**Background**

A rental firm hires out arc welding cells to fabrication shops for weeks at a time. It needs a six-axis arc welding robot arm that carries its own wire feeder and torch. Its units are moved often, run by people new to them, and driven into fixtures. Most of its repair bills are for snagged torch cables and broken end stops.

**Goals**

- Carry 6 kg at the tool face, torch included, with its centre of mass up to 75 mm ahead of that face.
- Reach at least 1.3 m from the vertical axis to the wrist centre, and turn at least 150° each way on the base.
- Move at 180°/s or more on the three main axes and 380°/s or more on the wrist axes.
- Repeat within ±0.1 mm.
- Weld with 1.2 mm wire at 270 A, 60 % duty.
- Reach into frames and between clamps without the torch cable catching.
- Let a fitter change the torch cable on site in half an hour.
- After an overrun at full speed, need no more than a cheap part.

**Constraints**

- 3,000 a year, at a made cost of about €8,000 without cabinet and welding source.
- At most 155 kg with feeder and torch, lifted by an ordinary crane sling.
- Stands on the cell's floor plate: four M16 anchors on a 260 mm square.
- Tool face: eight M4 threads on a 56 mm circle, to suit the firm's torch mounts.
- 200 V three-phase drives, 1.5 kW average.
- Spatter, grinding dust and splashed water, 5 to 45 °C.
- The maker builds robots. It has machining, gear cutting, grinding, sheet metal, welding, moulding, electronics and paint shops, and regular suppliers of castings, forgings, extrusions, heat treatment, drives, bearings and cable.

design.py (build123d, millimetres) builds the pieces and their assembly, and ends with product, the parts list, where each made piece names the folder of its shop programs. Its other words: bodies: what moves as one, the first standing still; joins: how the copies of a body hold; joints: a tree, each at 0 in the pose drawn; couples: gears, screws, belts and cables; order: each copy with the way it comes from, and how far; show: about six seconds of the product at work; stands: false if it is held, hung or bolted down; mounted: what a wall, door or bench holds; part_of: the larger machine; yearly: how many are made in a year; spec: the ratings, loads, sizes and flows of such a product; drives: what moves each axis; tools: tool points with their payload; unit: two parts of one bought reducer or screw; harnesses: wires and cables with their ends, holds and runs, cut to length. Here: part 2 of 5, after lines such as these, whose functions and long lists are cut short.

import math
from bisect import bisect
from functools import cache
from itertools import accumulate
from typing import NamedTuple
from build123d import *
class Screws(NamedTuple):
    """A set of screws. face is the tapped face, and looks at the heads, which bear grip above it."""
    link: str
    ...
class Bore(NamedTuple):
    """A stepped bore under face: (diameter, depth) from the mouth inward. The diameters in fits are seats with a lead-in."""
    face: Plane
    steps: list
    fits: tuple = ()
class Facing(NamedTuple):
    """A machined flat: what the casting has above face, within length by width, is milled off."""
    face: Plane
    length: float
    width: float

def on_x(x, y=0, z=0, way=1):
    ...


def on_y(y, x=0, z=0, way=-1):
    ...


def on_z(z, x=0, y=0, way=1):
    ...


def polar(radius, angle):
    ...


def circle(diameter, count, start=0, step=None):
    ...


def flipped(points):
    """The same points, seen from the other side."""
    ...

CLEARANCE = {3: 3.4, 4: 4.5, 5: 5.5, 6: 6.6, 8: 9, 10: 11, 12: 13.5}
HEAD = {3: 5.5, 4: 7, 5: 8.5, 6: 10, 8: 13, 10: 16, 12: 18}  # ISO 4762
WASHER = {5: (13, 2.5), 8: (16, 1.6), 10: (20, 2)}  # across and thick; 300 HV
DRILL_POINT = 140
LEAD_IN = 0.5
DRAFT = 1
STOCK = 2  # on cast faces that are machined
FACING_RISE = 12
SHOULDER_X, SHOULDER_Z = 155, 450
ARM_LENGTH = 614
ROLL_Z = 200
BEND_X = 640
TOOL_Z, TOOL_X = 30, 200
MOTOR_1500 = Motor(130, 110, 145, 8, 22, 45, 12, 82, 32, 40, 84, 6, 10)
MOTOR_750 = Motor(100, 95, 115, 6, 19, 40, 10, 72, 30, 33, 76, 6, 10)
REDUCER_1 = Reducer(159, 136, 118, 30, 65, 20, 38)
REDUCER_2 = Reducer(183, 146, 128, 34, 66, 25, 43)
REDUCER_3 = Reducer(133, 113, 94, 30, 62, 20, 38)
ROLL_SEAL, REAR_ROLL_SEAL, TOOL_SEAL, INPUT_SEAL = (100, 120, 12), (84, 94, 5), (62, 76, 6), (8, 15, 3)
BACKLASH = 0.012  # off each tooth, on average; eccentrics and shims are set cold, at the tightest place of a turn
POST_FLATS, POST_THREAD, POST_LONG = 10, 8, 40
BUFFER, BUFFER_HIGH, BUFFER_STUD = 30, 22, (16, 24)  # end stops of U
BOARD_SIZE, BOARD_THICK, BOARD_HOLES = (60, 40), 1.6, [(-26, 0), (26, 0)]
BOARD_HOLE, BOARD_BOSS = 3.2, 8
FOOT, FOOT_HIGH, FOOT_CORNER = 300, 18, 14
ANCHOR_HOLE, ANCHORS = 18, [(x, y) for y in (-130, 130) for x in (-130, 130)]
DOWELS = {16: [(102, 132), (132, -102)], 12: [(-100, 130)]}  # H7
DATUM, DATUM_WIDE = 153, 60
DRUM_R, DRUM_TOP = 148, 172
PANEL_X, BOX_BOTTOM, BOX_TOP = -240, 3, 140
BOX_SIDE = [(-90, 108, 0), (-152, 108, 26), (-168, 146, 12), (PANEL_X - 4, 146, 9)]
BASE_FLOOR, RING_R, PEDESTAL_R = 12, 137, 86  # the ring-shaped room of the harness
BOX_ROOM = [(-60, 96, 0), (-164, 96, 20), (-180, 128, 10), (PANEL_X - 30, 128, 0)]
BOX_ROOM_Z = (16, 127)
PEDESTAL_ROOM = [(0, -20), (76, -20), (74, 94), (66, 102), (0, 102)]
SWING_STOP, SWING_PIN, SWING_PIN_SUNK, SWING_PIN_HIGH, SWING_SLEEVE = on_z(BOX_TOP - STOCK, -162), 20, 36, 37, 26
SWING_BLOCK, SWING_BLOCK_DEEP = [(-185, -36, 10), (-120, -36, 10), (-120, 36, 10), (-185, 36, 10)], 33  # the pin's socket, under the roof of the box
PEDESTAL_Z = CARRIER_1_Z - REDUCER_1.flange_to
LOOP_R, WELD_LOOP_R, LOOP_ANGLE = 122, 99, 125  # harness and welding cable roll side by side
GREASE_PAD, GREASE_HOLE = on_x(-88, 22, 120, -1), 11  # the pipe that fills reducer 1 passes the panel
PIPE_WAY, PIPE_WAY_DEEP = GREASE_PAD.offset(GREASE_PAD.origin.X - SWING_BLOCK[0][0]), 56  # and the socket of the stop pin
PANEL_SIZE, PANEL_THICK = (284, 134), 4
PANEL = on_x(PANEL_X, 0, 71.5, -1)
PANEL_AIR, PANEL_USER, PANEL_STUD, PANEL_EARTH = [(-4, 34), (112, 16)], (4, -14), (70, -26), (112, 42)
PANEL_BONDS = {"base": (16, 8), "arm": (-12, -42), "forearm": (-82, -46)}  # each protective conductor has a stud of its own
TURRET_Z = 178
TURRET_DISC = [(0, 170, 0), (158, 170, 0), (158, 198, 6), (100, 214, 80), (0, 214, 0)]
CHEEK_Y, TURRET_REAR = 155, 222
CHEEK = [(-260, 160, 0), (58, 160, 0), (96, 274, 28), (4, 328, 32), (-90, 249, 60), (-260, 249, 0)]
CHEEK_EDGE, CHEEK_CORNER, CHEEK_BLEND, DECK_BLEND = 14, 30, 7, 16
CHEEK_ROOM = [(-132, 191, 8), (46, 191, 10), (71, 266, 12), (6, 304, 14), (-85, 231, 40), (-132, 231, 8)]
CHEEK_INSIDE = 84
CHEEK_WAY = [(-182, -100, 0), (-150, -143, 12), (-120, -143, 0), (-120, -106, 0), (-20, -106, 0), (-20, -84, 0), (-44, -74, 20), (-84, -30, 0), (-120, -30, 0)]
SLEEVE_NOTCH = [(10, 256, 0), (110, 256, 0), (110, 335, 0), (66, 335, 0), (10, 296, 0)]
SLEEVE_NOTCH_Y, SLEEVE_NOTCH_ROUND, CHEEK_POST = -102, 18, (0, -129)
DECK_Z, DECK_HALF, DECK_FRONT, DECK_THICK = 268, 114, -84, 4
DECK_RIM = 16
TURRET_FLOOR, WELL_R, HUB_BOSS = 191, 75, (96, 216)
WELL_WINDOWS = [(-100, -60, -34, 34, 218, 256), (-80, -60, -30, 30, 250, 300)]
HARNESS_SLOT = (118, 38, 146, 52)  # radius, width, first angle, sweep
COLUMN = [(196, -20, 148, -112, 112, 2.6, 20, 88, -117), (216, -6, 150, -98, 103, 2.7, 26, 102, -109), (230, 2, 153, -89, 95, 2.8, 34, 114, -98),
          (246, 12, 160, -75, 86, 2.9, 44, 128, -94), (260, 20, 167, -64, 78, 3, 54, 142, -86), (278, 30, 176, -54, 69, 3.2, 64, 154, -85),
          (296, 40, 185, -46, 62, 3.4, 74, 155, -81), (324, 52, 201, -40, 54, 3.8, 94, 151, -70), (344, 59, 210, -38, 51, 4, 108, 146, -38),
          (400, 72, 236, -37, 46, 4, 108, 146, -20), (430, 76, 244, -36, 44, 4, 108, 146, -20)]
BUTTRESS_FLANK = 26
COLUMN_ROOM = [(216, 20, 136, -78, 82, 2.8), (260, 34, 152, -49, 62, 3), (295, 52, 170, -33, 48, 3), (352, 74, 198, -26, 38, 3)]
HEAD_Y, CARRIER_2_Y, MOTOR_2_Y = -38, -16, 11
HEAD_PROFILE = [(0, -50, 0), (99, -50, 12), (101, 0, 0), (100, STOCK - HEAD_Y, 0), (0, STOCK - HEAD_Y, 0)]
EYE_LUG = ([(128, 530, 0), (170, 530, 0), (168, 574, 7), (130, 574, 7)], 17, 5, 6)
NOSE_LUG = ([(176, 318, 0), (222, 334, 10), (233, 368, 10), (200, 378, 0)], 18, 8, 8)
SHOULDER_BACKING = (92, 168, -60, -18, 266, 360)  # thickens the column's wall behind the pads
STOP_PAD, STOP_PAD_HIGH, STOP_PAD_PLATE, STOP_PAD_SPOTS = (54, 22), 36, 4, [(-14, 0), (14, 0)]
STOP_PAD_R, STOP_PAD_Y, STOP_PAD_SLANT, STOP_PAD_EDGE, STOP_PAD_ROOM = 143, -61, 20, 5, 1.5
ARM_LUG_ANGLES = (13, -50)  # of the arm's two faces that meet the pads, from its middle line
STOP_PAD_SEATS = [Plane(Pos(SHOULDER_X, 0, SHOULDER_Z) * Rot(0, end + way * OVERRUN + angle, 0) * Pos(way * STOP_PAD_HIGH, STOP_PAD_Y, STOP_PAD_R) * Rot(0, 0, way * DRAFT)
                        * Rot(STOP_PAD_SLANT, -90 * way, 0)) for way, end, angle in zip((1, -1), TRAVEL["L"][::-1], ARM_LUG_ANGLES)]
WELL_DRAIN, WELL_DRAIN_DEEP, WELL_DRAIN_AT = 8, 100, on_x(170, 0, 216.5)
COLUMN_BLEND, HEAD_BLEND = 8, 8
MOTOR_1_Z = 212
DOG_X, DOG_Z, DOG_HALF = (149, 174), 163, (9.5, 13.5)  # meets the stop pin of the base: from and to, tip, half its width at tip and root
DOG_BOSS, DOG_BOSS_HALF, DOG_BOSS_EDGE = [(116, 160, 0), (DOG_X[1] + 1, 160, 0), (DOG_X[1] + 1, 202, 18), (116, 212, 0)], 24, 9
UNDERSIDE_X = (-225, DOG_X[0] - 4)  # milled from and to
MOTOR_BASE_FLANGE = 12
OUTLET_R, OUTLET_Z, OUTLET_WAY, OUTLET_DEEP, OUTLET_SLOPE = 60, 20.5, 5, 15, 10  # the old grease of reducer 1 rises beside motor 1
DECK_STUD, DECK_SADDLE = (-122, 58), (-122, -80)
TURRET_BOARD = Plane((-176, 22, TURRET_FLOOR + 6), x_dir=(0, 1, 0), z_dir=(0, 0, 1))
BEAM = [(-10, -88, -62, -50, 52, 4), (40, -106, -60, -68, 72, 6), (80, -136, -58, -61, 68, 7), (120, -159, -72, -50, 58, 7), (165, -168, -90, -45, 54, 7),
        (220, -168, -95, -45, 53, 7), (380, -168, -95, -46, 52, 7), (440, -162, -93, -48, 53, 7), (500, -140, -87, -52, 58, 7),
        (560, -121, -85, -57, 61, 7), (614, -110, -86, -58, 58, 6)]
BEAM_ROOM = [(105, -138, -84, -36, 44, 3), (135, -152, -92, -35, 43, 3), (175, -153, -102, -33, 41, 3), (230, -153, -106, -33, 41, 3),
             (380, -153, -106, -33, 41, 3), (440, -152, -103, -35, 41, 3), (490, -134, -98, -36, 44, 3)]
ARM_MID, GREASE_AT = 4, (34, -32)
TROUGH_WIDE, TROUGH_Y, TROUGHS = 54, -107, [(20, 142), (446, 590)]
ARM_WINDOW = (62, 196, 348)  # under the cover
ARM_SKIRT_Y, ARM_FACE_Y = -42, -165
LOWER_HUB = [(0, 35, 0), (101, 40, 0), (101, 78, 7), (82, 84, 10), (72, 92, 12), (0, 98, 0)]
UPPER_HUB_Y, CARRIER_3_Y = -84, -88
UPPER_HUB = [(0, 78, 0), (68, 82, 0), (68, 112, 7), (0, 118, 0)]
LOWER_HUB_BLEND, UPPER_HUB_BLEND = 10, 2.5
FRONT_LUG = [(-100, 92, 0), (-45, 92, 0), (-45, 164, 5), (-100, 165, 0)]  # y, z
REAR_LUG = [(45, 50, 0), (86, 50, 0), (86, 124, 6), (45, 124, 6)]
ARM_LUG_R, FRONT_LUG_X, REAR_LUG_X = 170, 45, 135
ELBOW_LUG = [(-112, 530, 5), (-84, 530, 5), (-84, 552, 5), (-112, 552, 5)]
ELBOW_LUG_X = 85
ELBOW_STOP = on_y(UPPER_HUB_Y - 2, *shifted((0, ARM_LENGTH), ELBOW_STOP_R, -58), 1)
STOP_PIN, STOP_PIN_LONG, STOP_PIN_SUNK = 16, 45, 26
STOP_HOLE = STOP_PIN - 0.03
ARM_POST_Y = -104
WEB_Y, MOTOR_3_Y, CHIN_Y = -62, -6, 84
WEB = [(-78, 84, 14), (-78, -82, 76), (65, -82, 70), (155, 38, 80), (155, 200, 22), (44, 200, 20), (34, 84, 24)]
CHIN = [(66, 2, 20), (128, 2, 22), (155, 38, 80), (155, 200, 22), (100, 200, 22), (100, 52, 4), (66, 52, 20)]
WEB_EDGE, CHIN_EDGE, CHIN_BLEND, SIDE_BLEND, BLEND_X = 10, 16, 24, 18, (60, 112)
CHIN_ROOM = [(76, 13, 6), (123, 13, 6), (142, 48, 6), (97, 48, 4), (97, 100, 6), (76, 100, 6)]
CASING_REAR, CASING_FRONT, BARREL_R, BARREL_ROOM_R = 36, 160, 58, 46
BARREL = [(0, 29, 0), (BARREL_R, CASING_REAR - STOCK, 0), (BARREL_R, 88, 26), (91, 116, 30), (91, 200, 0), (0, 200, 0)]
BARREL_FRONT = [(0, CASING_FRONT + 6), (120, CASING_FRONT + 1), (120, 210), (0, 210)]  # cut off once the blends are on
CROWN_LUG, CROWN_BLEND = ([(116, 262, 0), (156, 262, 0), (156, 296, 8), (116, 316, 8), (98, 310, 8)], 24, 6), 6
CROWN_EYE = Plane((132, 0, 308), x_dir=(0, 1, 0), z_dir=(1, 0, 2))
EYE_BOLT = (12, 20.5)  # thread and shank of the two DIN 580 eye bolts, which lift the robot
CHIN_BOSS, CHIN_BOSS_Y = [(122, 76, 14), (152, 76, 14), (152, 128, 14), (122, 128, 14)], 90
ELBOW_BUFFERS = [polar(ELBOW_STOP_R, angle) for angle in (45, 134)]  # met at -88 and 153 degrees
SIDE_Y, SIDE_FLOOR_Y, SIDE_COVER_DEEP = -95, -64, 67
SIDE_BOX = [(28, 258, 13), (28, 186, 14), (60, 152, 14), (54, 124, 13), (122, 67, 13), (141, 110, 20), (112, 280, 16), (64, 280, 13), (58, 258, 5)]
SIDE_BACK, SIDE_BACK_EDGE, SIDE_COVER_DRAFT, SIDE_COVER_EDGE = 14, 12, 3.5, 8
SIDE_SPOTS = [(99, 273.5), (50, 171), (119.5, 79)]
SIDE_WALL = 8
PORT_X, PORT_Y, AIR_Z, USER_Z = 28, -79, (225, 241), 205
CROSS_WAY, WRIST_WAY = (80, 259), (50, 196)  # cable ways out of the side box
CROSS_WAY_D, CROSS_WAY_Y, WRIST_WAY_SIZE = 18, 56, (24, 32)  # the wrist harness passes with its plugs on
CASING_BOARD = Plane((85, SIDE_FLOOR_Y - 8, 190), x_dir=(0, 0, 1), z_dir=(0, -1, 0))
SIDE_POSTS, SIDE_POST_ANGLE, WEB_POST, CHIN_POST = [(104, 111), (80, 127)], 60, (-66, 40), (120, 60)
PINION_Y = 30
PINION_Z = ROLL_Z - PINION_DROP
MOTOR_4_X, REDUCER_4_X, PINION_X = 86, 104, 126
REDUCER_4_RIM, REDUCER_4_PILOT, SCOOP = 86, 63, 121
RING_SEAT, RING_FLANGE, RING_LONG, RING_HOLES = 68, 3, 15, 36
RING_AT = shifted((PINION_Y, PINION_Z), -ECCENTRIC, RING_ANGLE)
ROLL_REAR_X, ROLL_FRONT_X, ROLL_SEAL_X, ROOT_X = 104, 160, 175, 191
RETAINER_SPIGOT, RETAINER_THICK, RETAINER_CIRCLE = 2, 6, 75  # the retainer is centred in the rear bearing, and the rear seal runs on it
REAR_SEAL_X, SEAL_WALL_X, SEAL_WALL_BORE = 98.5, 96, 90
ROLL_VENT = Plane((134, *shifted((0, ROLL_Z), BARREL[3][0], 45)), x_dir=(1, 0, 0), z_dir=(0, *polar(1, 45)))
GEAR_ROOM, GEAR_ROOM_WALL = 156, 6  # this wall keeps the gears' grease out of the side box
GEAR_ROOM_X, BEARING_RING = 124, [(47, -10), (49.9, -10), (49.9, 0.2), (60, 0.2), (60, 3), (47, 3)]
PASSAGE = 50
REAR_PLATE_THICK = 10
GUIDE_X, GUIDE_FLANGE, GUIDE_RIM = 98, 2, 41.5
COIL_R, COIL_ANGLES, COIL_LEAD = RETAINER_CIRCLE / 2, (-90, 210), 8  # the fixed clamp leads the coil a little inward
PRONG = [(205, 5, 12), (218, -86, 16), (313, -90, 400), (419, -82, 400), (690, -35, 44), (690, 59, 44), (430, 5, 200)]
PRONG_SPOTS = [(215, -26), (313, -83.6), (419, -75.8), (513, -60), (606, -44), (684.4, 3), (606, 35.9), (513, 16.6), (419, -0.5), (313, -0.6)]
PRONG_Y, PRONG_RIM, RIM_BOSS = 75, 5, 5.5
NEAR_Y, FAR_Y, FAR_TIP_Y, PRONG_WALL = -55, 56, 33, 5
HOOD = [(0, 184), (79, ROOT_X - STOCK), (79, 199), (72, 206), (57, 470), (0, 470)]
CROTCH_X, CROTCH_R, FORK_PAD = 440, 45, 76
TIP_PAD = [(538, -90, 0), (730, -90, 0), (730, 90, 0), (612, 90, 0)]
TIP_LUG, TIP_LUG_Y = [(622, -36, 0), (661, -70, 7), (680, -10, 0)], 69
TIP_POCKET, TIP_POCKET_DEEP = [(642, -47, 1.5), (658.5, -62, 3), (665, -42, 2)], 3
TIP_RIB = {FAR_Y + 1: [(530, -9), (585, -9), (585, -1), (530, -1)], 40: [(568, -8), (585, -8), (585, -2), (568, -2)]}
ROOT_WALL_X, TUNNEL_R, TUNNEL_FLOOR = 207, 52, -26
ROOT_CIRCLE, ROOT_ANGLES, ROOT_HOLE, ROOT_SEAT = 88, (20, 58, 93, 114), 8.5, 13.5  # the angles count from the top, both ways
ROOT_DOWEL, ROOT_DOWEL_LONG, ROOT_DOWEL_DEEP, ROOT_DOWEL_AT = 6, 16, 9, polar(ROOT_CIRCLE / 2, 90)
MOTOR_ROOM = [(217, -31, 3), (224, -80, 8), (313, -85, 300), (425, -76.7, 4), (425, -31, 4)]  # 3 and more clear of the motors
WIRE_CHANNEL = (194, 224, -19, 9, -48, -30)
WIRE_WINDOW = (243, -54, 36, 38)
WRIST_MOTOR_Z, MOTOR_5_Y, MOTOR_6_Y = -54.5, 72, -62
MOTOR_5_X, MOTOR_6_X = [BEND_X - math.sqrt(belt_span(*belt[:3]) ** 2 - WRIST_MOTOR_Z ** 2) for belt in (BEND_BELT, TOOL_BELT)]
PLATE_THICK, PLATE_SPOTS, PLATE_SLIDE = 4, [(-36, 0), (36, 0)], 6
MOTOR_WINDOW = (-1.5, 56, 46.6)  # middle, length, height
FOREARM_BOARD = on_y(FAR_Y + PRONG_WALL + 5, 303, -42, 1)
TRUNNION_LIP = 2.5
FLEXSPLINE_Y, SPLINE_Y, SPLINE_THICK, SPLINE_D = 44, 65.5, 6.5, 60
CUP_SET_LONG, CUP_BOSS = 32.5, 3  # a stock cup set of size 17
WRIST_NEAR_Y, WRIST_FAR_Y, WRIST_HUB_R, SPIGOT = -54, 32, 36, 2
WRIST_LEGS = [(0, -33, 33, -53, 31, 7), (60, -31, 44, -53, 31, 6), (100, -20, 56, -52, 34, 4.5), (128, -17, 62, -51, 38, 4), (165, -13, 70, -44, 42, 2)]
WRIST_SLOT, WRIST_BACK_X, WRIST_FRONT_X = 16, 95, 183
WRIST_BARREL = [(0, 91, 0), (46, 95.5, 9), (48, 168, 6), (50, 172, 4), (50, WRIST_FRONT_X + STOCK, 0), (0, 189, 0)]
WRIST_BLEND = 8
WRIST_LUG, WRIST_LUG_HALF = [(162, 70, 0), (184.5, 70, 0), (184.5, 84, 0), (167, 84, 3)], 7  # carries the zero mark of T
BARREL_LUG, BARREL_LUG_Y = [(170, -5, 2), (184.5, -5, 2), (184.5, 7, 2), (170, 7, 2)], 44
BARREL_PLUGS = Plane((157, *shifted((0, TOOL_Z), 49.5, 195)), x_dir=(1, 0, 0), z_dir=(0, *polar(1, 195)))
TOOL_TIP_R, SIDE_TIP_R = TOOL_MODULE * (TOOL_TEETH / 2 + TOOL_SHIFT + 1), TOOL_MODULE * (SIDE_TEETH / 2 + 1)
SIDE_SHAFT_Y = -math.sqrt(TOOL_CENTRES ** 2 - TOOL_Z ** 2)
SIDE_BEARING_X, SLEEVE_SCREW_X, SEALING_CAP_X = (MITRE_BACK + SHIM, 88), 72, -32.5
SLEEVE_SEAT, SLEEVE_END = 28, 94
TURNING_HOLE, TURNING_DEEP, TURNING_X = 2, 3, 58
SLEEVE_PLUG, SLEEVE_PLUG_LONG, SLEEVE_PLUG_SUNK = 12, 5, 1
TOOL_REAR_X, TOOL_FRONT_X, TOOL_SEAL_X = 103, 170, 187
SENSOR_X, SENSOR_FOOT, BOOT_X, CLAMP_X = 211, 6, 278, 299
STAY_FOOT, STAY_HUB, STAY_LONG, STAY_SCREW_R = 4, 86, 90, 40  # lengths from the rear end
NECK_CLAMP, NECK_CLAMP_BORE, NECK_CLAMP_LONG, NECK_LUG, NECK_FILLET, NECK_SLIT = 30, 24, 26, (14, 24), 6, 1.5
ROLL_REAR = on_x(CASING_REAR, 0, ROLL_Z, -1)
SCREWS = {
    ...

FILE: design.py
    "Near trunnion screw": Screws("wrist", on_y(WRIST_NEAR_Y + SPIGOT), circle(34, 2, 55, 70) + circle(34, 2, 235, 70), 3, 20, 15),
    "Far trunnion screw": Screws("wrist", on_y(WRIST_FAR_Y - SPIGOT, way=1), circle(19, 6), 5, 30, 14 + CUP_BOSS, WRIST_FAR_Y - SPIGOT - WRIST_SLOT),
    "Front cap screw": Screws("wrist", on_x(WRIST_FRONT_X, 0, TOOL_Z), circle(92.5, 4, 45), 3, 10, 4),
    "Stay screw": Screws("wrist", on_x(WRIST_BACK_X, 0, TOOL_Z, -1), [(0, -STAY_SCREW_R)], 5, 14, STAY_FOOT, washer=WASHER[5][1]),
    "Mount screw": Screws("tool", on_x(TOOL_X), circle(56, 8, 22.5), 4, 12, 6),
    "Sensor screw": Screws("tool", on_x(SENSOR_X), circle(69, 4, 45), 4, 16, SENSOR_FOOT, 15),
    "Neck screw": Screws("tool", on_y(NECK_SLIT / 2, CLAMP_X, -18.5), [(6.5, 0), (19.5, 0)], 4, 14, (NECK_LUG[0] + NECK_SLIT) / 2, (NECK_LUG[0] - NECK_SLIT) / 2),
    "Turret board screw": Screws("turret", TURRET_BOARD, BOARD_HOLES, 3, 8, BOARD_THICK),
    "Casing board screw": Screws("casing", CASING_BOARD, BOARD_HOLES, 3, 8, BOARD_THICK),
    "Forearm board screw": Screws("forearm", FOREARM_BOARD, BOARD_HOLES, 3, 8, BOARD_THICK, 10),
}
CASE_2_HOLES = SCREWS["Case 2 screw"]._replace(spots=circle(168, 24, 7.5))
# Threaded holes of posts, plugs, ports and set screws
PORTS = {
    "base post": Screws("base", on_z(BASE_FLOOR), [polar(r, LOOP_ANGLE) for r in (LOOP_R, WELD_LOOP_R)], 6, POST_THREAD, 0, BASE_FLOOR),
    "loop post": Screws("turret", on_z(TURRET_Z, way=-1), [polar(r, -LOOP_ANGLE) for r in (LOOP_R, WELD_LOOP_R)], 6, POST_THREAD, 0, TURRET_FLOOR - TURRET_Z),
    "cheek post": Screws("turret", on_z(TURRET_FLOOR), [CHEEK_POST], 6, POST_THREAD, 0, TURRET_FLOOR - TURRET_Z),
    "arm post": Screws("arm", on_y(ARM_POST_Y), [(ARM_MID, 218), (ARM_MID + 7, 326), (ARM_MID - 19, 311)], 6, POST_THREAD, 0, 11),
    "side post": Screws("casing", on_y(SIDE_FLOOR_Y), SIDE_POSTS, 6, POST_THREAD, 0),
    "web post": Screws("casing", on_y(MOTOR_3_Y, way=1), flipped([WEB_POST]), 6, POST_THREAD, 0),
    "chin post": Screws("casing", on_y(CHIN_Y - 2, *CHIN_POST, 1), [(0, 0)], 6, POST_THREAD, 0),
    "roll post": Screws("casing", on_x(CASING_REAR + 3, 0, ROLL_Z), [polar(COIL_R, COIL_ANGLES[0])], 3, 6, 0, REAR_PLATE_THICK + 3),
    "coil post": Screws("forearm", on_x(GUIDE_X + GUIDE_FLANGE, way=-1), [polar(COIL_R, 180 - COIL_ANGLES[1])], 3, 6, GUIDE_FLANGE, RETAINER_THICK),
    "root post": Screws("forearm", on_y(NEAR_Y, way=1), [(240, 52)], 6, POST_THREAD, 0, PRONG_WALL),
    "base bond": Screws("base", on_z(BASE_FLOOR), [(-115, -35)], 6, POST_THREAD, 0, BASE_FLOOR),
    "arm bond": Screws("arm", on_y(ARM_POST_Y), [(ARM_MID + 15, 305)], 6, POST_THREAD, 0, 11),
    "forearm bond": Screws("forearm", on_y(NEAR_Y, way=1), [(236, 70)], 6, POST_THREAD, 0, PRONG_WALL),
    "panel air": Screws("base", PANEL.offset(PANEL_THICK), PANEL_AIR[:1], 12, 0, 0, PANEL_THICK, 1),
    "panel gas": Screws("base", PANEL.offset(2 * PANEL_THICK), PANEL_AIR[1:], 12, 0, 0, PANEL_THICK, 1),
    "panel user": Screws("base", PANEL.offset(PANEL_THICK), [PANEL_USER], 16, 0, 0, PANEL_THICK, 1.5),
    "panel stud": Screws("base", PANEL.offset(2 * PANEL_THICK), [PANEL_STUD], 16, 0, 0, PANEL_THICK, 1.5),
    "panel earth": Screws("base", PANEL.offset(PANEL_THICK), [PANEL_EARTH], 12, 0, 0, PANEL_THICK, 1),
    "panel bond": Screws("base", on_x(PANEL_X, 0, PANEL.origin.Z), [(-u, v) for u, v in PANEL_BONDS.values()], 6, POST_THREAD, 0, PANEL_THICK),
    "deck stud": Screws("turret", on_z(DECK_Z + DECK_THICK), [DECK_STUD], 16, 0, 0, DECK_THICK, 1.5),
    "casing air": Screws("casing", on_x(PORT_X, PORT_Y, 0, -1), [(0, z) for z in AIR_Z], 12, 0, 0, 10, 1),
    "casing user": Screws("casing", on_x(PORT_X, PORT_Y, 0, -1), [(0, USER_Z)], 16, 0, 0, 10, 1.5),
    "base plug": Screws("base", on_z(PEDESTAL_ROOM[-1][1], way=-1), circle(100, 2), 10, 0, 0, 12, 1),  # by these holes the casting is held for milling
    "grease inlet": Screws("base", GREASE_PAD, [(0, 0)], 10, 0, 0, 27, 1),
    "grease outlet": Screws("turret", on_z(MOTOR_1_Z), [(0, OUTLET_R)], 10, 10, 0, fine=1),
    "elbow buffer": Screws("casing", on_y(WEB_Y + 2), ELBOW_BUFFERS, *BUFFER_STUD, 0),
    "head eye": Screws("turret", on_z(574, 149), [(0, 0)], *EYE_BOLT, 0),
    "crown eye": Screws("casing", CROWN_EYE, [(0, 0)], *EYE_BOLT, 0),
    "shoulder plug": Screws("arm", on_y(-93), [GREASE_AT], 10, 0, 0, 6, 1),
    "elbow plug": Screws("arm", on_y(CARRIER_3_Y - 15, 0, ARM_LENGTH), [(0, 0)], 10, 0, 0, 15, 1),
    "shoulder vent": Screws("turret", on_x(SHOULDER_X - 101, 3, SHOULDER_Z, -1), [(0, 0)], 10, 8, 0, fine=1),
    "elbow vent": Screws("casing", on_x(WEB[0][0], -18, 0, -1), [(0, 0)], 10, 8, 0, fine=1),
    "roll vent": Screws("casing", ROLL_VENT, [(0, 0)], 10, 0, 0, 14, 1),
    "chin plug": Screws("casing", on_y(CHIN_BOSS_Y - 2, 138, PINION_Z, 1), [(0, 0)], 10, 0, 0, 26, 1),
    "sleeve screw": Screws("wrist", on_y(WRIST_NEAR_Y), [(SLEEVE_SCREW_X, 0)], 4, 0, 0, 8),
    "sleeve plug": Screws("wrist", on_y(WRIST_NEAR_Y), [(TURNING_X, 0)], SLEEVE_PLUG, 0, -SLEEVE_PLUG_SUNK, 9, 1),
    "mitre plug": Screws("wrist", on_z(-WRIST_HUB_R, 0, SIDE_SHAFT_Y, -1), [(0, 0)], 6, 0, 0, 24),
    "mitre vent": Screws("wrist", on_z(WRIST_HUB_R, 0, SIDE_SHAFT_Y), [(0, 0)], 6, 0, 0, 24),
    "barrel plug": Screws("wrist", BARREL_PLUGS, [(-7, 0), (7, 0)], 6, 0, 0, 12),
}
VENT, VENT_DEEP = 6, {"shoulder vent": 48, "elbow vent": 33}  # let the old grease out

# ---------------------------------------------------------------- machined faces and bores of the castings
BASE_FACINGS = [Facing(on_z(0, way=-1), 312, 312), Facing(on_z(DRUM_TOP, -16), 330, 300), Facing(PANEL, 296, 140),
                Facing(on_x(DATUM, 0, 9), 64, 24), Facing(on_y(-DATUM, 0, 9), 64, 24), Facing(on_y(DATUM, 0, 9, 1), 64, 24)]
BASE_BORES = [Bore(on_z(PEDESTAL_Z + STOCK), [(2 * PEDESTAL_R + 4, STOCK), (REDUCER_1.pilot, 32)], (REDUCER_1.pilot,)),
              Bore(SWING_STOP.offset(STOCK), [(SWING_SLEEVE + 2, STOCK), (SWING_PIN, STOCK + SWING_PIN_SUNK)], (SWING_PIN,))]
TURRET_FACINGS = [Facing(on_z(TURRET_Z, sum(UNDERSIDE_X) / 2, 0, -1), UNDERSIDE_X[1] - UNDERSIDE_X[0], 320), Facing(on_z(DECK_Z, -150), 152, 2 * (DECK_HALF + DECK_BLEND)),
                  Facing(on_y(-CHEEK_Y, -36, 250), 264, 156), Facing(on_y(CHEEK_Y, -36, 250, 1), 264, 156)]
TURRET_BORES = [Bore(on_z(TURRET_Z, way=-1), [(180, MOTOR_BASE_FLANGE), (140, 36)], (180,)),
                Bore(on_y(HEAD_Y - STOCK, SHOULDER_X, SHOULDER_Z), [(206, STOCK), (REDUCER_2.pilot + 4, 20), (REDUCER_2.carrier, 24), (36, 38)], (REDUCER_2.carrier,)),
                Bore(on_y(MOTOR_2_Y + 40, SHOULDER_X, SHOULDER_Z, 1), [(170, 40), (MOTOR_1500.pilot, 55)], (MOTOR_1500.pilot,))]
ARM_FACINGS = [Facing(on_y(ARM_FACE_Y, ARM_MID, 280), 100, 320), Facing(on_y(ARM_SKIRT_Y, way=1), 206, 206)]
ARM_BORES = [Bore(on_y(ARM_SKIRT_Y, way=1), [(REDUCER_2.rim + 3, 17), (REDUCER_2.pilot, 38), (REDUCER_2.carrier + 6, 45)], (REDUCER_2.pilot,)),
             Bore(on_y(UPPER_HUB_Y + 6, 0, ARM_LENGTH, 1), [(140, 6), (REDUCER_3.carrier, 10)], (REDUCER_3.carrier,)),
             Bore(ELBOW_STOP.offset(3), [(STOP_PIN + 6, 3), (STOP_HOLE, 3 + STOP_PIN_SUNK)], (STOP_HOLE,)),
             Bore(on_y(CARRIER_3_Y - 34, 0, ARM_LENGTH), [(92, 19)]), Bore(on_y(-99, *GREASE_AT), [(18, 6)])]
CASING_FACINGS = [Facing(on_y(SIDE_Y, 86, 175), 126, 222), Facing(on_x(CASING_FRONT, 0, ROLL_Z), 210, 210)]
CASING_BORES = [Bore(on_y(WEB_Y), [(REDUCER_3.rim + 3, 12), (REDUCER_3.pilot, 31), (MOTOR_750.pilot, 60)], (REDUCER_3.pilot, MOTOR_750.pilot)),
                Bore(on_y(0, way=1), [(134, -MOTOR_3_Y)]), Bore(on_y(0, *WEB_POST, 1), [(16, -MOTOR_3_Y)]),
                Bore(on_y(CHIN_BOSS_Y, 138, PINION_Z, 1), [(18, 2)]), Bore(on_y(CHIN_Y, *CHIN_POST, 1), [(16, 2)]),
                *(Bore(on_y(WEB_Y, *spot), [(BUFFER + 2, 2)]) for spot in ELBOW_BUFFERS),
                Bore(on_x(CASING_FRONT, 0, ROLL_Z), [(GEAR_ROOM, CASING_FRONT - GEAR_ROOM_X), (100, CASING_FRONT - ROLL_REAR_X), (REAR_ROLL_SEAL[1], CASING_FRONT - REAR_SEAL_X),
                                                     (SEAL_WALL_BORE, CASING_FRONT - SEAL_WALL_X + 1)], (GEAR_ROOM, 100, REAR_ROLL_SEAL[1])),
                Bore(ROLL_REAR.offset(10), [(2 * BARREL_R + 4, 10)]),
                Bore(on_x(REDUCER_4_X - 5, *RING_AT, -1), [(REDUCER_4_RIM + 2, 5 + RING_FLANGE), (RING_SEAT, 48)], (RING_SEAT,)),
                *(Bore(on_x(PORT_X - 3, PORT_Y, z, -1), [(22, 3)]) for z in (*AIR_Z, USER_Z))]
FOREARM_FACINGS = [Facing(on_y(-PRONG_Y, 448, -15), 496, 160), Facing(on_y(PRONG_Y, 448, -15, 1), 496, 160), Facing(on_x(ROOT_X, way=-1), 162, 162)]
FORK_FACINGS = [Facing(face, FORK_PAD + 4, FORK_PAD + 4) for face in (on_y(NEAR_Y, BEND_X, 0, 1), on_y(FAR_TIP_Y, BEND_X))]
FOREARM_BORES = [Bore(on_x(ROOT_X, way=-1), [(76, 3.5), (70, 14), (PASSAGE + 5, 19)], (76,)),
                 Bore(on_y(NEAR_Y - 12, BEND_X), [(52, 12 - TRUNNION_LIP), (47, 13)], (52,)),
                 Bore(on_y(SPLINE_Y + 3, BEND_X, 0, 1), [(SPLINE_D, 3), (46, 26), (42, 33), (37, 37)], (SPLINE_D, 42)),
                 *(Bore(on_y(MOTOR_5_Y + STOCK, MOTOR_5_X + u, WRIST_MOTOR_Z, 1), [(16, STOCK)]) for u, _ in PLATE_SPOTS),
                 *(Bore(on_y(MOTOR_6_Y - STOCK, MOTOR_6_X + u, WRIST_MOTOR_Z), [(16, STOCK)]) for u, _ in PLATE_SPOTS)]
WRIST_FACINGS = [Facing(on_y(WRIST_NEAR_Y), 76, 76), Facing(on_x(WRIST_FRONT_X, 0, TOOL_Z), 104, 112)]
WRIST_BORES = [Bore(on_y(WRIST_NEAR_Y), [(40, SPIGOT), (27.5, 20)], (40,)),
               Bore(on_y(WRIST_FAR_Y + STOCK, way=1), [(2 * WRIST_HUB_R + 4, STOCK), (30, STOCK + SPIGOT)], (30,)),
               Bore(on_x(WRIST_FRONT_X, 0, TOOL_Z), [(85, 14), (2 * TOOL_TIP_R + 2, 73), (68, WRIST_FRONT_X - TOOL_REAR_X), (63, 81.5)], (85, 68))]
SIDE_BORE = [(SLEEVE_SEAT, SLEEVE_END), (16.5, 125)]  # diameter, and the x that it reaches


# ================================================================ shapes that many pieces use
def outline(corners, grow=0):
    """A face through corners (u, v, radius), each rounded; grow moves its sides outward."""
    points = [Vector(c[0], c[1]) for c in corners]
    if sum(a.cross(b).Z for a, b in zip(points, points[1:] + points[:1])) < 0:
        return outline(corners[::-1], grow)
    arcs = []
    for k, (here, corner) in enumerate(zip(points, corners)):
        come, go = (here - points[k - 1]).normalized(), (points[(k + 1) % len(points)] - here).normalized()
        turn = math.atan2(come.cross(go).Z, come.dot(go))
        out = Vector((come + go).Y, -(come + go).X).normalized()
        here = here + out * (grow / math.cos(turn / 2))
        radius = max(corner[2] + grow * math.copysign(1, turn), 1) if corner[2] else 0
        back = radius * math.tan(abs(turn) / 2)
        arcs.append((here - come * back, here + (go - come).normalized() * (radius / math.cos(turn / 2) - radius), here + go * back))
    edges = []
    for arc, following in zip(arcs, arcs[1:] + arcs[:1]):
        edges += [Edge.make_three_point_arc(*arc)] if arc[0] != arc[2] else []
        edges.append(Edge.make_line(arc[2], following[0]))
    return Face(Wire(edges))


def oblong(length, width, radius, u=0, v=0):
    return [(u + a * length / 2, v + b * width / 2, radius) for a, b in ((-1, -1), (1, -1), (1, 1), (-1, 1))]


def pad(corners, at, high, draft=0, edge=0, grow=0):
    """An outline raised from the plane at, with draft, and with its top edge rounded."""
    with BuildPart() as solid:
        extrude(outline(corners, grow), amount=high, taper=draft)
        if edge:
            fillet(solid.faces().sort_by(Axis.Z)[-1].edges(), edge)
    return at.location * solid.part.solid()


def both_ways(corners, high, edge=0, grow=0):
    """A side outline (x, z) drafted both ways from the parting at y = 0."""
    return [pad(corners, on_y(0), high, DRAFT, edge, grow), pad(flipped(corners), on_y(0, way=1), high, DRAFT, edge, grow)]


def wedge(sections):
    """A rib through outlines (x, z), each at its y."""
    return Solid.make_loft([Wire.make_polygon([(x, y, z) for x, z in points]) for y, points in sections.items()], True)


def arc_slot(radius, wide, first, sweep, start, end):
    with BuildPart() as slot:
        with BuildSketch(on_z(start)):
            SlotArc(Edge.make_circle(radius, start_angle=first, end_angle=first + sweep), wide)
        extrude(amount=end - start)
    return slot.part


def lean(high):
    return high * math.tan(math.radians(DRAFT))


def block(x0, x1, y0, y1, z0, z1):
    return Solid.make_box(x1 - x0, y1 - y0, z1 - z0, Plane((x0, y0, z0)))


def rod(diameter, start, end, at=Plane.XY, spot=(0, 0)):
    return Solid.make_cylinder(diameter / 2, end - start, Plane(at.from_local_coords((*spot, start)), x_dir=at.x_dir, z_dir=at.z_dir))


def spun(profile, at=Plane.XY):
    """A profile (radius, height) revolved about the normal of at."""
    return Solid.revolve(Face(Wire.make_polygon([at.from_local_coords((r, 0, z)) for r, z in profile])), 360, Axis(at.origin, at.z_dir))


def rounded(corners, at=Plane.XY):
    """A cast round: corners (radius, height, corner radius) revolved about the normal of at."""
    return Solid.revolve(Plane(at.origin, x_dir=at.x_dir, z_dir=-at.y_dir) * outline(corners), 360, Axis(at.origin, at.z_dir))


def blend(casting, addition, radius, where=lambda middle: True):
    """Adds to the casting that is being built, with a fillet where the two meet."""
    add(addition)
    fillet([edge for edge in casting.edges(Select.NEW) if where(edge.center())], radius)


def broken(profile):
    """The profile of a turned piece with a chamfer on each square outside corner."""
    points, out = [Vector(*p) for p in profile], []
    for k, here in enumerate(points):
        come, go = here - points[k - 1], points[(k + 1) % len(points)] - here
        shortest = min(come.length, go.length)
        if here.X and abs(come.dot(go)) < 1e-6 and come.cross(go).Z > 0 and shortest >= 1:
            size = LEAD_IN if shortest >= 3 else 0.3
            out += [here - come.normalized() * size, here + go.normalized() * size]
        else:
            out.append(here)
    return [(p.X, p.Y) for p in out]


def swell(u, start, end):
    """1 between start and end, easing to 0 over a flank at each."""
    t = min(max(min(u - start, end - u) / BUTTRESS_FLANK + 0.5, 0), 1)
    return t * t * (3 - 2 * t)


def section(x, y0, y1, z0, z1, fullness, *rib):
    """The outline of a link across x, widest at the parting z = 0. Fullness 2 is an ellipse, 7 nearly square. A rib (y from, y to, z) flows out of its z0 side."""
    y, half, edges = (y0 + y1) / 2, (y1 - y0) / 2, []
    for high in (z1, z0):
        inward, count = 2 * lean(1) * abs(high), 18
        turns = [k * math.pi / 400 for k in range(401)]
        rise = [abs(math.sin(t)) ** (2 / fullness) if 0 < k < 400 else 0 for k, t in enumerate(turns)]
        fine = [Vector(x, y + (half - inward * r) * math.copysign(abs(math.cos(t)) ** (2 / fullness), math.cos(t)), high * r) for t, r in zip(turns, rise)]
        if rib and high == z0:
            start, end, crest = rib
            fine, count = [Vector(x, p.Y, p.Z + min(crest - p.Z, 0) * swell(p.Y, start, end)) for p in fine], 48
        run = [0, *accumulate((b - a).length for a, b in zip(fine, fine[1:]))]
        spots = [(bisect(run, s := run[-1] * k / count) - 1, s) for k in range(1, count)]
        points = [fine[0], *(fine[i] + (fine[i + 1] - fine[i]) * ((s - run[i]) / (run[i + 1] - run[i])) for i, s in spots), fine[-1]]
        ways = [Vector(0, -inward, way * high).normalized() * (run[-1] / count) for way in (1, -1)]
        edges.append(Edge.make_spline(points, ways, parameters=list(range(count + 1)), scale=False))
    return Wire(edges)


def sculpted(rows, at, count=16):
    """A smooth solid along the x of at, through rows (x, y0, y1, z0, z1, fullness), lofted at even steps."""
    steps = [b[0] - a[0] for a, b in zip(rows, rows[1:])]
    rates = [[(v - u) / h for u, v in zip(a, b)] for a, b, h in zip(rows, rows[1:], steps)]
    slopes = [rates[0], *([2 * p * q / (p + q) if p * q > 0 else 0 for p, q in zip(a, b)] for a, b in zip(rates, rates[1:])), rates[-1]]
    wires = []
    for i in range(count):
        x = rows[0][0] + i * sum(steps) / (count - 1)
        k = min(bisect([r[0] for r in rows], x), len(steps)) - 1
        t, h = (x - rows[k][0]) / steps[k], steps[k]
        row = [(1 + 2 * t) * (1 - t) ** 2 * a + t * (1 - t) ** 2 * h * p + t * t * (3 - 2 * t) * b + t * t * (t - 1) * h * q
               for a, b, p, q in zip(rows[k], rows[k + 1], slopes[k], slopes[k + 1])]
        wires.append(at * section(*row))
    return Solid.make_loft(wires)


def flank(module, teeth, root, tip, play):
    """(radius, half the tooth's angle) up an involute flank of 20 degrees."""
    pressure = math.radians(20)
    base = module * teeth / 2 * math.cos(pressure)
    half = (math.pi / 2 - play / module) / teeth + math.tan(pressure) - pressure
    first = max(base, root)
    radii = [root] * (root < base) + [first + (tip - first) * k / 3 for k in range(4)]
    return [(r, math.degrees(half - math.tan(a := math.acos(min(base / r, 1))) + a)) for r in radii]

def tooth_gaps(module, teeth, start, end, shift=0):
    """What the hob takes from a blank; a tooth lies on +x."""
    pitch_r = module * teeth / 2
    thicker = 2 * shift * module * math.tan(math.radians(20))
    side = flank(module, teeth, pitch_r + (shift - 1.25) * module, pitch_r + (shift + 1.1) * module, BACKLASH - thicker)
    tooth = [(r, -a) for r, a in side] + side[::-1]
    wheel = Wire.make_polygon([(*polar(r, a + 360 * k / teeth), start) for k in range(teeth) for r, a in tooth])
    return Solid.extrude(Face(Wire.make_circle(pitch_r + 3 * module, Plane.XY.offset(start)), [wheel]), (0, 0, end - start))


def tapped(screws, face=None):
    """The threaded holes of a set of screws, in face if the piece has a frame of its own."""
    r, core = screws.d / 2, (screws.d - screws.pitch) / 2
    point = core / math.tan(math.radians(DRILL_POINT / 2))
    bottom = [(0, -screws.thread)] if screws.through else [(core, -screws.thread), (core, -screws.drilled), (0, -screws.drilled - point)]
    hole = spun([(0, 0), (r, 0), (r, -screws.thread), *bottom])
    return [(face or screws.face).location * Pos(*spot) * hole for spot in screws.spots]


def passed(screws, face=None, sunk=0):
    """The clearance holes of a set of screws; sunk is the height of a counterbore above the head's seat."""
    r, seat = CLEARANCE[screws.d] / 2, screws.counterbore / 2
    top = [(seat, screws.grip), (seat, screws.grip + sunk), (0, screws.grip + sunk)] if sunk else [(0, screws.grip)]
    hole = spun([(0, 0), (r, 0), (r, screws.grip), *top])
    return [(face or screws.face).location * Pos(*spot) * hole for spot in screws.spots]


def reamed(d, deep, at):
    """A blind reamed hole, with what its drill leaves under it."""
    core = d / 2 - 0.1
    return spun([(0, 0), (d / 2, 0), (d / 2, -deep), (core, -deep), (core, -deep - 1), (0, -deep - 1 - core / math.tan(math.radians(DRILL_POINT / 2)))], at)


def counterbore(d):
    return math.ceil(HEAD[d] + 0.5)


def bored(bore):
    profile, top = [(0, 0)], 0
    for diameter, depth in bore.steps:
        r = diameter / 2
        profile += [(r + LEAD_IN, -top), (r, -top - LEAD_IN)] if diameter in bore.fits else [(r, -top)]
        profile.append((r, -depth))
        top = depth
    return spun(profile + [(0, -top)], bore.face)


def faced(facing):
    return pad(oblong(facing.length, facing.width, 0), facing.face, FACING_RISE)


def cut(*tools):
    """Takes solids, or lists of solids that don't touch, off the piece that is being built."""
    for tool in tools:
        add(tool, mode=Mode.SUBTRACT)


def holes(names):
    return [hole for name in names for hole in tapped({**SCREWS, **PORTS}[name])]


def vent(name):
    return rod(VENT, -VENT_DEEP[name], 0, PORTS[name].face)


def board_bosses(board, high):
    return [rod(BOARD_BOSS, -high, 0, board, spot) for spot in BOARD_HOLES]


def rim_room(corners, spots, at, high, wall):
    """The room inside a cover's seat, less the bosses of its screws."""
    with BuildPart() as room:
        add(pad(corners, at, high, grow=-wall))
        cut([rod(2 * RIM_BOSS, 0, high, at, spot) for spot in spots])
    return room.part


UNDERSIDE = on_z(0, way=-1)


# ================================================================ castings: the skin as cast, the cored rooms, then the machining
BASE_TAPS = ["Case 1 screw", "Panel screw", "base post", "base bond", "base plug", "grease inlet"]
TURRET_TAPS = ["Motor base screw", "Motor 2 screw", "Deck screw", "Near cheek screw", "Far cheek screw", "Turret board screw", "loop post", "cheek post", "shoulder vent",
               "Front pad screw", "Rear pad screw", "head eye"]
ARM_TAPS = ["Clamp plate screw", "arm post", "arm bond", "shoulder plug", "elbow plug"]
CASING_TAPS = ["Case 3 screw", "Motor 3 screw", "Reducer 4 screw", "Roll cap screw", "Bearing ring screw", "Rear plate screw", "Bracket screw", "Side cover screw",
               "Casing board screw", "side post", "web post", "chin post", "casing air", "casing user", "chin plug", "elbow vent", "roll vent", "elbow buffer", "crown eye"]
FOREARM_TAPS = ["Plate 5 screw", "Plate 6 screw", "Spline screw", "Near cover screw", "Far cover screw", "Forearm board screw", "root post", "forearm bond"]
WRIST_TAPS = ["Near trunnion screw", "Far trunnion screw", "Front cap screw", "Stay screw", "sleeve screw", "sleeve plug", "mitre plug", "mitre vent", "barrel plug"]


def base_skin():
    parting = on_z(BOX_BOTTOM)
    with BuildPart() as skin:
        for corners in (oblong(FOOT, FOOT, FOOT_CORNER), oblong(DATUM_WIDE, 2 * (DATUM + STOCK), 2), oblong(DATUM + STOCK, DATUM_WIDE, 2, (DATUM + STOCK) / 2)):
            add(pad(corners, parting, FOOT_HIGH - BOX_BOTTOM, DRAFT))
            add(pad(corners, on_z(BOX_BOTTOM, way=-1), BOX_BOTTOM + STOCK, DRAFT))
        top_r = DRUM_R - lean(DRUM_TOP)
        add(spun([(0, 10), (DRUM_R + 1, 10), (DRUM_R + 1, FOOT_HIGH), (DRUM_R - 0.5, FOOT_HIGH + 4), (top_r, DRUM_TOP - 3), (top_r - 3, DRUM_TOP + STOCK), (0, DRUM_TOP + STOCK)]))
        add(pad(BOX_SIDE + flipped(BOX_SIDE)[::-1], parting, BOX_TOP - BOX_BOTTOM, DRAFT, 4))
        add(pad(oblong(50, 2 * BOX_SIDE[-1][1] - 2, 2, -FOOT / 2 - 10), parting, FOOT_HIGH - BOX_BOTTOM, DRAFT))
    return skin.part


def base_rooms():
    with BuildPart() as ring:
        add(pad(BOX_ROOM + flipped(BOX_ROOM)[::-1], on_z(BOX_ROOM_Z[0]), BOX_ROOM_Z[1] - BOX_ROOM_Z[0]))
        cut(pad(SWING_BLOCK, on_z(BOX_ROOM_Z[1], way=-1), SWING_BLOCK_DEEP, edge=4))
        add(spun([(0, BASE_FLOOR), (RING_R - 4, BASE_FLOOR), (RING_R, BASE_FLOOR + 4), (RING_R, DRUM_TOP + 30), (0, DRUM_TOP + 30)]))
        cut(spun([(0, 0), (PEDESTAL_R + 3, 0), (PEDESTAL_R + 3, BASE_FLOOR), (PEDESTAL_R, BASE_FLOOR + 3), (PEDESTAL_R, PEDESTAL_Z + STOCK), (0, PEDESTAL_Z + STOCK)]),
            rod(22, -12, 0, GREASE_PAD))
    return [ring.part, spun(PEDESTAL_ROOM)]


def make_base():
    with BuildPart() as base:
        add(base_skin())
        cut(*base_rooms(), *map(faced, BASE_FACINGS), *map(bored, BASE_BORES), holes(BASE_TAPS))
        cut([rod(d, 0, FOOT_HIGH, spot=spot) for d, spots in {ANCHOR_HOLE: ANCHORS, **DOWELS}.items() for spot in spots])
        cut(rod(GREASE_HOLE, -PIPE_WAY_DEEP, 0, PIPE_WAY))
    return base.part


def deck_plan(inset, start, end):
    """The plan of the turret's rear box, so far inside its outer faces."""
    with BuildPart() as plan:
        add(block(-TURRET_REAR - 10, DECK_FRONT - inset, inset - DECK_HALF, DECK_HALF - inset, start, end))
        add(rod(2 * (TURRET_REAR - inset), start, end), mode=Mode.INTERSECT)
        fillet(plan.edges().filter_by(Axis.Z), max(CHEEK_EDGE - inset, 8))
    return plan.part


UPRIGHT = Plane((0, 0, 0), x_dir=(0, 0, 1), z_dir=(0, 1, 0))


def turret_column():
    """The disc, the column with its buttress, and the head that carries the shoulder."""
    with BuildPart() as column:
        add(rounded(TURRET_DISC))
        blend(column, sculpted(COLUMN, UPRIGHT, 40), COLUMN_BLEND)
        blend(column, rounded(HEAD_PROFILE, on_y(0, SHOULDER_X, SHOULDER_Z)), HEAD_BLEND)
        for *lug, radius in (EYE_LUG, NOSE_LUG):
            near, far = both_ways(*lug)
            blend(column, near + far, radius)
    return column.part


def turret_deck(cheek):
    """The near half of the deck, which flows out of the cheek."""
    with BuildPart() as deck:
        add([cheek, block(-250, -30, -DECK_HALF, 0, 200, 340)])
        add(block(-240, -40, -200, 0, 100, 400), mode=Mode.INTERSECT)
        flank_edges = deck.edges().filter_by_position(Axis.Y, -DECK_HALF - 0.1, -DECK_HALF + 0.1)
        fillet(flank_edges.filter_by_position(Axis.X, -235, -45).filter_by_position(Axis.Z, 0, 300), DECK_BLEND)
        add(pad(oblong(600, 2 * (DECK_Z + 2 * STOCK), 0), on_y(0), 200, DRAFT), mode=Mode.INTERSECT)
    return deck.part


def turret_cheeks():
    cheek = pad(CHEEK, on_y(0), CHEEK_Y + 10, DRAFT, grow=lean(CHEEK_Y))
    with BuildPart() as cheeks:
        add(turret_deck(cheek))
        add(cheek)
        with BuildSketch(on_z(150)) as plan:
            Circle(TURRET_REAR)
            Rectangle(2 * TURRET_REAR + 10, 2 * (CHEEK_Y + STOCK), mode=Mode.INTERSECT)
            fillet(plan.vertices(), CHEEK_CORNER)
        extrude(amount=200, mode=Mode.INTERSECT)
        fillet(cheeks.faces().sort_by(Axis.Y)[0].edges().sort_by(Axis.Z)[-1], CHEEK_EDGE)
        mirror(about=Plane.XZ)
    return cheeks.part


def stop_pad_recess(face):
    """The cast seat of a stop pad, open toward the near side."""
    long, wide = (size + 2 * STOP_PAD_ROOM for size in STOP_PAD)
    flare = 60 * math.tan(math.radians(STOP_PAD_SLANT + 10))
    neck = long / 2 - wide / 4
    return pad([(-neck - flare, wide / 2 - 60, 0), (neck + flare, wide / 2 - 60, 0), (neck, wide / 2, wide / 2), (-neck, wide / 2, wide / 2)], face, STOP_PAD_HIGH, -5 * DRAFT)


def turret_skin():
    with BuildPart() as skin:
        add(turret_column())
        blend(skin, turret_cheeks(), CHEEK_BLEND, lambda middle: middle.Z > TURRET_FLOOR + 4 and abs(middle.Y) < CHEEK_Y - 20)
        add(both_ways(DOG_BOSS, DOG_BOSS_HALF, DOG_BOSS_EDGE))
        cut(*map(stop_pad_recess, STOP_PAD_SEATS))
        ridge = TURRET_Z - STOCK - lean(170)  # the underside is drafted both ways
        cut(pad([(-170, 150, 0), (170, 150, 0), (170, TURRET_Z - STOCK, 0), (0, ridge, 0), (-170, TURRET_Z - STOCK, 0)], on_x(-250), 500))
        (back, front), (tip, root) = DOG_X, DOG_HALF  # beside the dog it is cast to size
        cut(pad([(-80, 150, 0), (80, 150, 0), (80, TURRET_Z + lean(80), 0), (0, TURRET_Z, 0), (-80, TURRET_Z + lean(80), 0)], on_x(UNDERSIDE_X[1] - 1), 50))
        rows = [(-root, TURRET_Z + 0.5), (-tip, DOG_Z), (0, DOG_Z - lean(tip)), (tip, DOG_Z), (root, TURRET_Z + 0.5)]
        add(wedge({y: [(back + lean(abs(y)), z), (front - lean(abs(y)), z), (front - lean(abs(y)), TURRET_FLOOR), (back + lean(abs(y)), TURRET_FLOOR)] for y, z in rows}))
    return skin.part


def turret_rooms():
    with BuildPart() as box:
        add(deck_plan(8, TURRET_FLOOR, DECK_Z - 16))
        add(deck_plan(DECK_RIM, DECK_Z - 20, DECK_Z + 30))
        add(pad(CHEEK_ROOM, on_y(-CHEEK_INSIDE), 100))
        add(pad(flipped(CHEEK_ROOM), on_y(CHEEK_INSIDE, way=1), 100))
        add(pad(flipped(SLEEVE_NOTCH), on_y(SLEEVE_NOTCH_Y - 60, way=1), 60, edge=SLEEVE_NOTCH_ROUND))
        add([pad(way, on_z(TURRET_FLOOR), 46) for way in (CHEEK_WAY, flipped(CHEEK_WAY))])
        cut(rod(2 * HUB_BOSS[0] - 12, TURRET_Z, HUB_BOSS[1]), board_bosses(TURRET_BOARD, 10))
        for window in WELL_WINDOWS:
            add(block(*window))
        add(arc_slot(*HARNESS_SLOT, TURRET_Z - 10, TURRET_FLOOR + 30))
        add(rod(2 * WELL_R, MOTOR_1_Z, 365))
        add(sculpted(COLUMN_ROOM, UPRIGHT, 10))
        cut(block(*SHOULDER_BACKING))
    return [box.part]


def make_turret():
    with BuildPart() as turret:
        add(turret_skin())
        cut(*turret_rooms(), *map(faced, TURRET_FACINGS), *map(bored, TURRET_BORES), holes(TURRET_TAPS), passed(SCREWS["Carrier 2 screw"]))
        cut([vent("shoulder vent"), rod(WELL_DRAIN, -WELL_DRAIN_DEEP, 0, WELL_DRAIN_AT)])
    return turret.part


def beam(rows, count):
    return sculpted([(z, -y1, -y0, x0, x1, n) for z, y0, y1, x0, x1, n in rows], Plane((0, 0, 0), x_dir=(0, 0, 1), z_dir=(1, 0, 0)), count)


def arm_lugs():
    """The lugs that meet the shoulder's stop pads, each with a face that points at the axis."""
    front, rear = ARM_LUG_ANGLES
    with BuildPart() as lugs:
        add([pad(FRONT_LUG, on_x(0), FRONT_LUG_X, DRAFT), pad(REAR_LUG, on_x(0, way=-1), REAR_LUG_X, DRAFT)])
        with Locations(on_y(0).location * Rot(0, 0, 90 - front)):
            Cylinder(ARM_LUG_R, -ARM_FACE_Y, front - rear, align=None, mode=Mode.INTERSECT)
    return lugs.part


def arm_skin():
    with BuildPart() as skin:
        add(beam(BEAM, 28))
        blend(skin, rounded(LOWER_HUB, on_y(0)), LOWER_HUB_BLEND)
        blend(skin, rounded(UPPER_HUB, on_y(0, 0, ARM_LENGTH)), UPPER_HUB_BLEND)
        add(pad(ELBOW_LUG, on_x(0), ELBOW_LUG_X, DRAFT, 3))
        add(arm_lugs())
    return skin.part


def arm_rooms():
    wide, start, end = ARM_WINDOW
    with BuildPart() as room:
        add(beam(BEAM_ROOM, 16))
        for low, high in TROUGHS:  # the mouths of the harness
            add(pad(oblong(TROUGH_WIDE + 8, high - low, 24, ARM_MID, -(low + high) / 2), on_y(TROUGH_Y - 80, way=1), 80, 3, 12))
        add(pad(oblong(wide, end - start, 12, ARM_MID, (start + end) / 2), on_y(-135), 55))
        add([rod(16, 0, 10, PORTS["arm post"].face, spot) for spot in PORTS["arm post"].spots + PORTS["arm bond"].spots])
    return [room.part]


def make_lower_arm():
    with BuildPart() as arm:
        add(arm_skin())
        cut(*arm_rooms(), *map(faced, ARM_FACINGS), *map(bored, ARM_BORES), holes(ARM_TAPS))
        cut(passed(SCREWS["Case 2 screw"], sunk=45), passed(SCREWS["Carrier 3 screw"]))
    return arm.part


def casing_front(barrel, chin, box):
    """Ring, chin and side box flow into each other."""
    ahead = block(BLEND_X[1], 300, -200, 200, -100, 400)
    with BuildPart() as front:
        add(barrel & ahead)
        blend(front, chin & ahead, CHIN_BLEND, lambda middle: middle.X > CASING_FRONT - 10)
        blend(front, box & ahead, SIDE_BLEND, lambda middle: middle.X > BLEND_X[1] + 10 and middle.Y < -5)
    return front.part


def casing_throat(web, box):
    """The side box's blend goes on under the gate of the sleeves."""
    under = block(*BLEND_X, -200, 200, 40, 130)
    with BuildPart() as throat:
        add(web & under)
        blend(throat, box & under, SIDE_BLEND, lambda middle: abs(middle.Y - WEB_Y) < 0.1 and BLEND_X[0] + 1 < middle.X < BLEND_X[1] - 1)
    return throat.part


def casing_skin():
    far = on_y(0, way=1)
    barrel = rounded(BARREL, on_x(0, 0, ROLL_Z))
    web, chin = pad(WEB, on_y(0), -WEB_Y, DRAFT, WEB_EDGE), pad(flipped(CHIN), far, CHIN_Y, DRAFT, CHIN_EDGE)
    box = pad(SIDE_BOX, on_y(0), 130, DRAFT, grow=lean(-SIDE_Y))
    near_lug, far_lug = both_ways(*CROWN_LUG)
    with BuildPart() as skin:
        add(barrel)
        blend(skin, near_lug + far_lug, CROWN_BLEND)
        add(casing_front(barrel, web + chin, box))
        add([web, chin, box, casing_throat(web, box)])
        add(pad(flipped(SIDE_BOX), far, SIDE_BACK, DRAFT, SIDE_BACK_EDGE, lean(-SIDE_Y)))
        add(rounded([(0, 0, 0), (17, 0, 0), (15, CROSS_WAY_Y, 4), (0, CROSS_WAY_Y, 0)], on_y(0, *CROSS_WAY, 1)))
        add(pad(flipped(CHIN_BOSS), on_y(CHIN_BOSS_Y - 24, way=1), 24, DRAFT, 5))
        cut(spun(BARREL_FRONT, on_x(0, 0, ROLL_Z)))
        split(bisect_by=on_y(SIDE_Y - STOCK), keep=Keep.BOTTOM)
    return skin.part


def casing_rooms():
    wall_r, wall_x = GEAR_ROOM / 2 + GEAR_ROOM_WALL, GEAR_ROOM_X - GEAR_ROOM_WALL
    with BuildPart() as barrel:
        add(rim_room(SIDE_BOX, SIDE_SPOTS, on_y(SIDE_FLOOR_Y), 60, SIDE_WALL))
        cut(board_bosses(CASING_BOARD, 10))
        cut(rounded([(0, wall_x, 0), (wall_r, wall_x, GEAR_ROOM_WALL), (wall_r, CASING_FRONT, 0), (0, CASING_FRONT, 0)], on_x(0, 0, ROLL_Z)))
        add(rod(2 * BARREL_ROOM_R, 0, SEAL_WALL_X, on_x(0, 0, ROLL_Z)))
        add(rod(CROSS_WAY_D, -70, 66, on_y(0, *CROSS_WAY)))
        add(pad(oblong(*WRIST_WAY_SIZE, 10, *WRIST_WAY), on_y(-20), 46))
    with BuildPart() as bay:  # motors 3 and 4 stand in the open on the far side
        add(block(-100, 64, MOTOR_3_Y + STOCK, 40, -100, 100))
        add(pad(oblong(112, 68, 8, 34, 106), on_x(-100), 100 + REDUCER_4_X - 4))
        add(rod(SCOOP, -100, CASING_REAR - 8, on_x(0, PINION_Y, PINION_Z)))
        add(rod(REDUCER_4_RIM + 4, 0, REDUCER_4_X - 4, on_x(0, PINION_Y, PINION_Z)))
        add(pad(CHIN_ROOM, on_y(CHIN_Y - 8), CHIN_Y - WEB_Y - 18))
    return [barrel.part, bay.part]


def make_elbow_casing():
    with BuildPart() as casing:
        add(casing_skin())
        cut(*casing_rooms(), *map(faced, CASING_FACINGS), *map(bored, CASING_BORES), holes(CASING_TAPS), vent("elbow vent"))
    return casing.part


def forearm_skin():
    with BuildPart() as skin:
        add(both_ways(PRONG, PRONG_Y + STOCK, grow=lean(PRONG_Y)))
        add(spun(HOOD, on_x(0)))
        add(both_ways(TIP_LUG, TIP_LUG_Y))
        cut(pad(TIP_POCKET, on_y(TIP_POCKET_DEEP - TIP_LUG_Y), TIP_POCKET_DEEP, -5 * DRAFT))
    return skin.part


def forearm_rooms():
    middle, long, high = MOTOR_WINDOW
    near_floor, far_floor = on_y(NEAR_Y - PRONG_WALL), on_y(FAR_Y + PRONG_WALL, way=1)
    with BuildPart() as fork:
        add(pad([(CROTCH_X, NEAR_Y, CROTCH_R), (720, NEAR_Y, 0), (720, FAR_Y, 0), (CROTCH_X, FAR_Y, CROTCH_R)], on_z(-110), 200))
        cut(pad(TIP_PAD, on_y(FAR_Y + 1), FAR_Y + 1 - FAR_TIP_Y, 35, grow=14), wedge(TIP_RIB))
        cut([rod(FORK_PAD, -1, STOCK, facing.face) for facing in FORK_FACINGS])
        add(rod(2 * TUNNEL_R, ROOT_WALL_X + STOCK, 500, on_x(0)) & block(0, 600, -60, 60, TUNNEL_FLOOR, 60))
    with BuildPart() as drives:
        add(rim_room(PRONG, PRONG_SPOTS, near_floor, 35, PRONG_RIM))
        add(rim_room(flipped(PRONG), flipped(PRONG_SPOTS), far_floor, 35, PRONG_RIM))
        cut(rod(62, 0, 12, on_y(NEAR_Y, BEND_X)), rod(SPLINE_D + 8, FAR_Y, SPLINE_Y + 3, on_y(0, BEND_X, 0, 1)), board_bosses(FOREARM_BOARD, 10))
        for name in ("Plate 5 screw", "Plate 6 screw"):
            cut([rod(12, -12, STOCK, SCREWS[name].face, spot) for spot in PLATE_SPOTS])
        add(pad(MOTOR_ROOM, on_y(FAR_Y), FAR_Y - NEAR_Y))
        add(block(*WIRE_CHANNEL))
        add(pad(oblong(long, high, 5, MOTOR_6_X + middle, WRIST_MOTOR_Z), on_y(NEAR_Y + 1), 12))
        add(pad(oblong(long, high, 5, MOTOR_5_X + middle, WRIST_MOTOR_Z), on_y(FAR_Y + 11), 12))
        add(pad(oblong(*WIRE_WINDOW[2:], 6, *WIRE_WINDOW[:2]), on_y(FAR_Y + 11), 12))
    return [fork.part, drives.part]


def make_forearm():
    with BuildPart() as forearm:
        add(forearm_skin())
        cut(*forearm_rooms(), *map(faced, FOREARM_FACINGS + FORK_FACINGS), *map(bored, FOREARM_BORES), holes(FOREARM_TAPS))
        root = SCREWS["Root screw"]
        cut([rod(ROOT_HOLE, 0, root.grip, root.face, spot) for spot in root.spots], [rod(ROOT_SEAT, root.grip, root.grip + STOCK, root.face, spot) for spot in root.spots])
        cut(reamed(ROOT_DOWEL, ROOT_DOWEL_DEEP, on_x(ROOT_X, *ROOT_DOWEL_AT, -1)))
    return forearm.part


def wrist_skin():
    hub = [(0, -WRIST_FAR_Y - STOCK), (WRIST_HUB_R - lean(WRIST_FAR_Y), -WRIST_FAR_Y - STOCK), (WRIST_HUB_R, 0),
           (WRIST_HUB_R + lean(WRIST_NEAR_Y), STOCK - WRIST_NEAR_Y), (0, STOCK - WRIST_NEAR_Y)]
    with BuildPart() as skin:
        add(sculpted([(x, z0, z1, -y1, -y0, n) for x, z0, z1, y0, y1, n in WRIST_LEGS], Plane.XZ, 12))
        blend(skin, rounded(WRIST_BARREL, on_x(0, 0, TOOL_Z)), WRIST_BLEND)
        add(spun(hub, on_y(0)))
        add(both_ways(WRIST_LUG, WRIST_LUG_HALF))
        add(pad(BARREL_LUG, on_y(0), BARREL_LUG_Y, DRAFT))
    return skin.part


def wrist_rooms():
    with BuildPart() as room:  # the torch cable swings between the legs
        add(pad([(-60, -WRIST_SLOT, 0), (WRIST_BACK_X, -WRIST_SLOT, 6), (WRIST_BACK_X, WRIST_SLOT, 6), (-60, WRIST_SLOT, 0)], on_z(-60), 150))
        add(rod(PASSAGE + 1, -60, TOOL_X + 10, on_x(0, 0, TOOL_Z)))
    return [room.part]
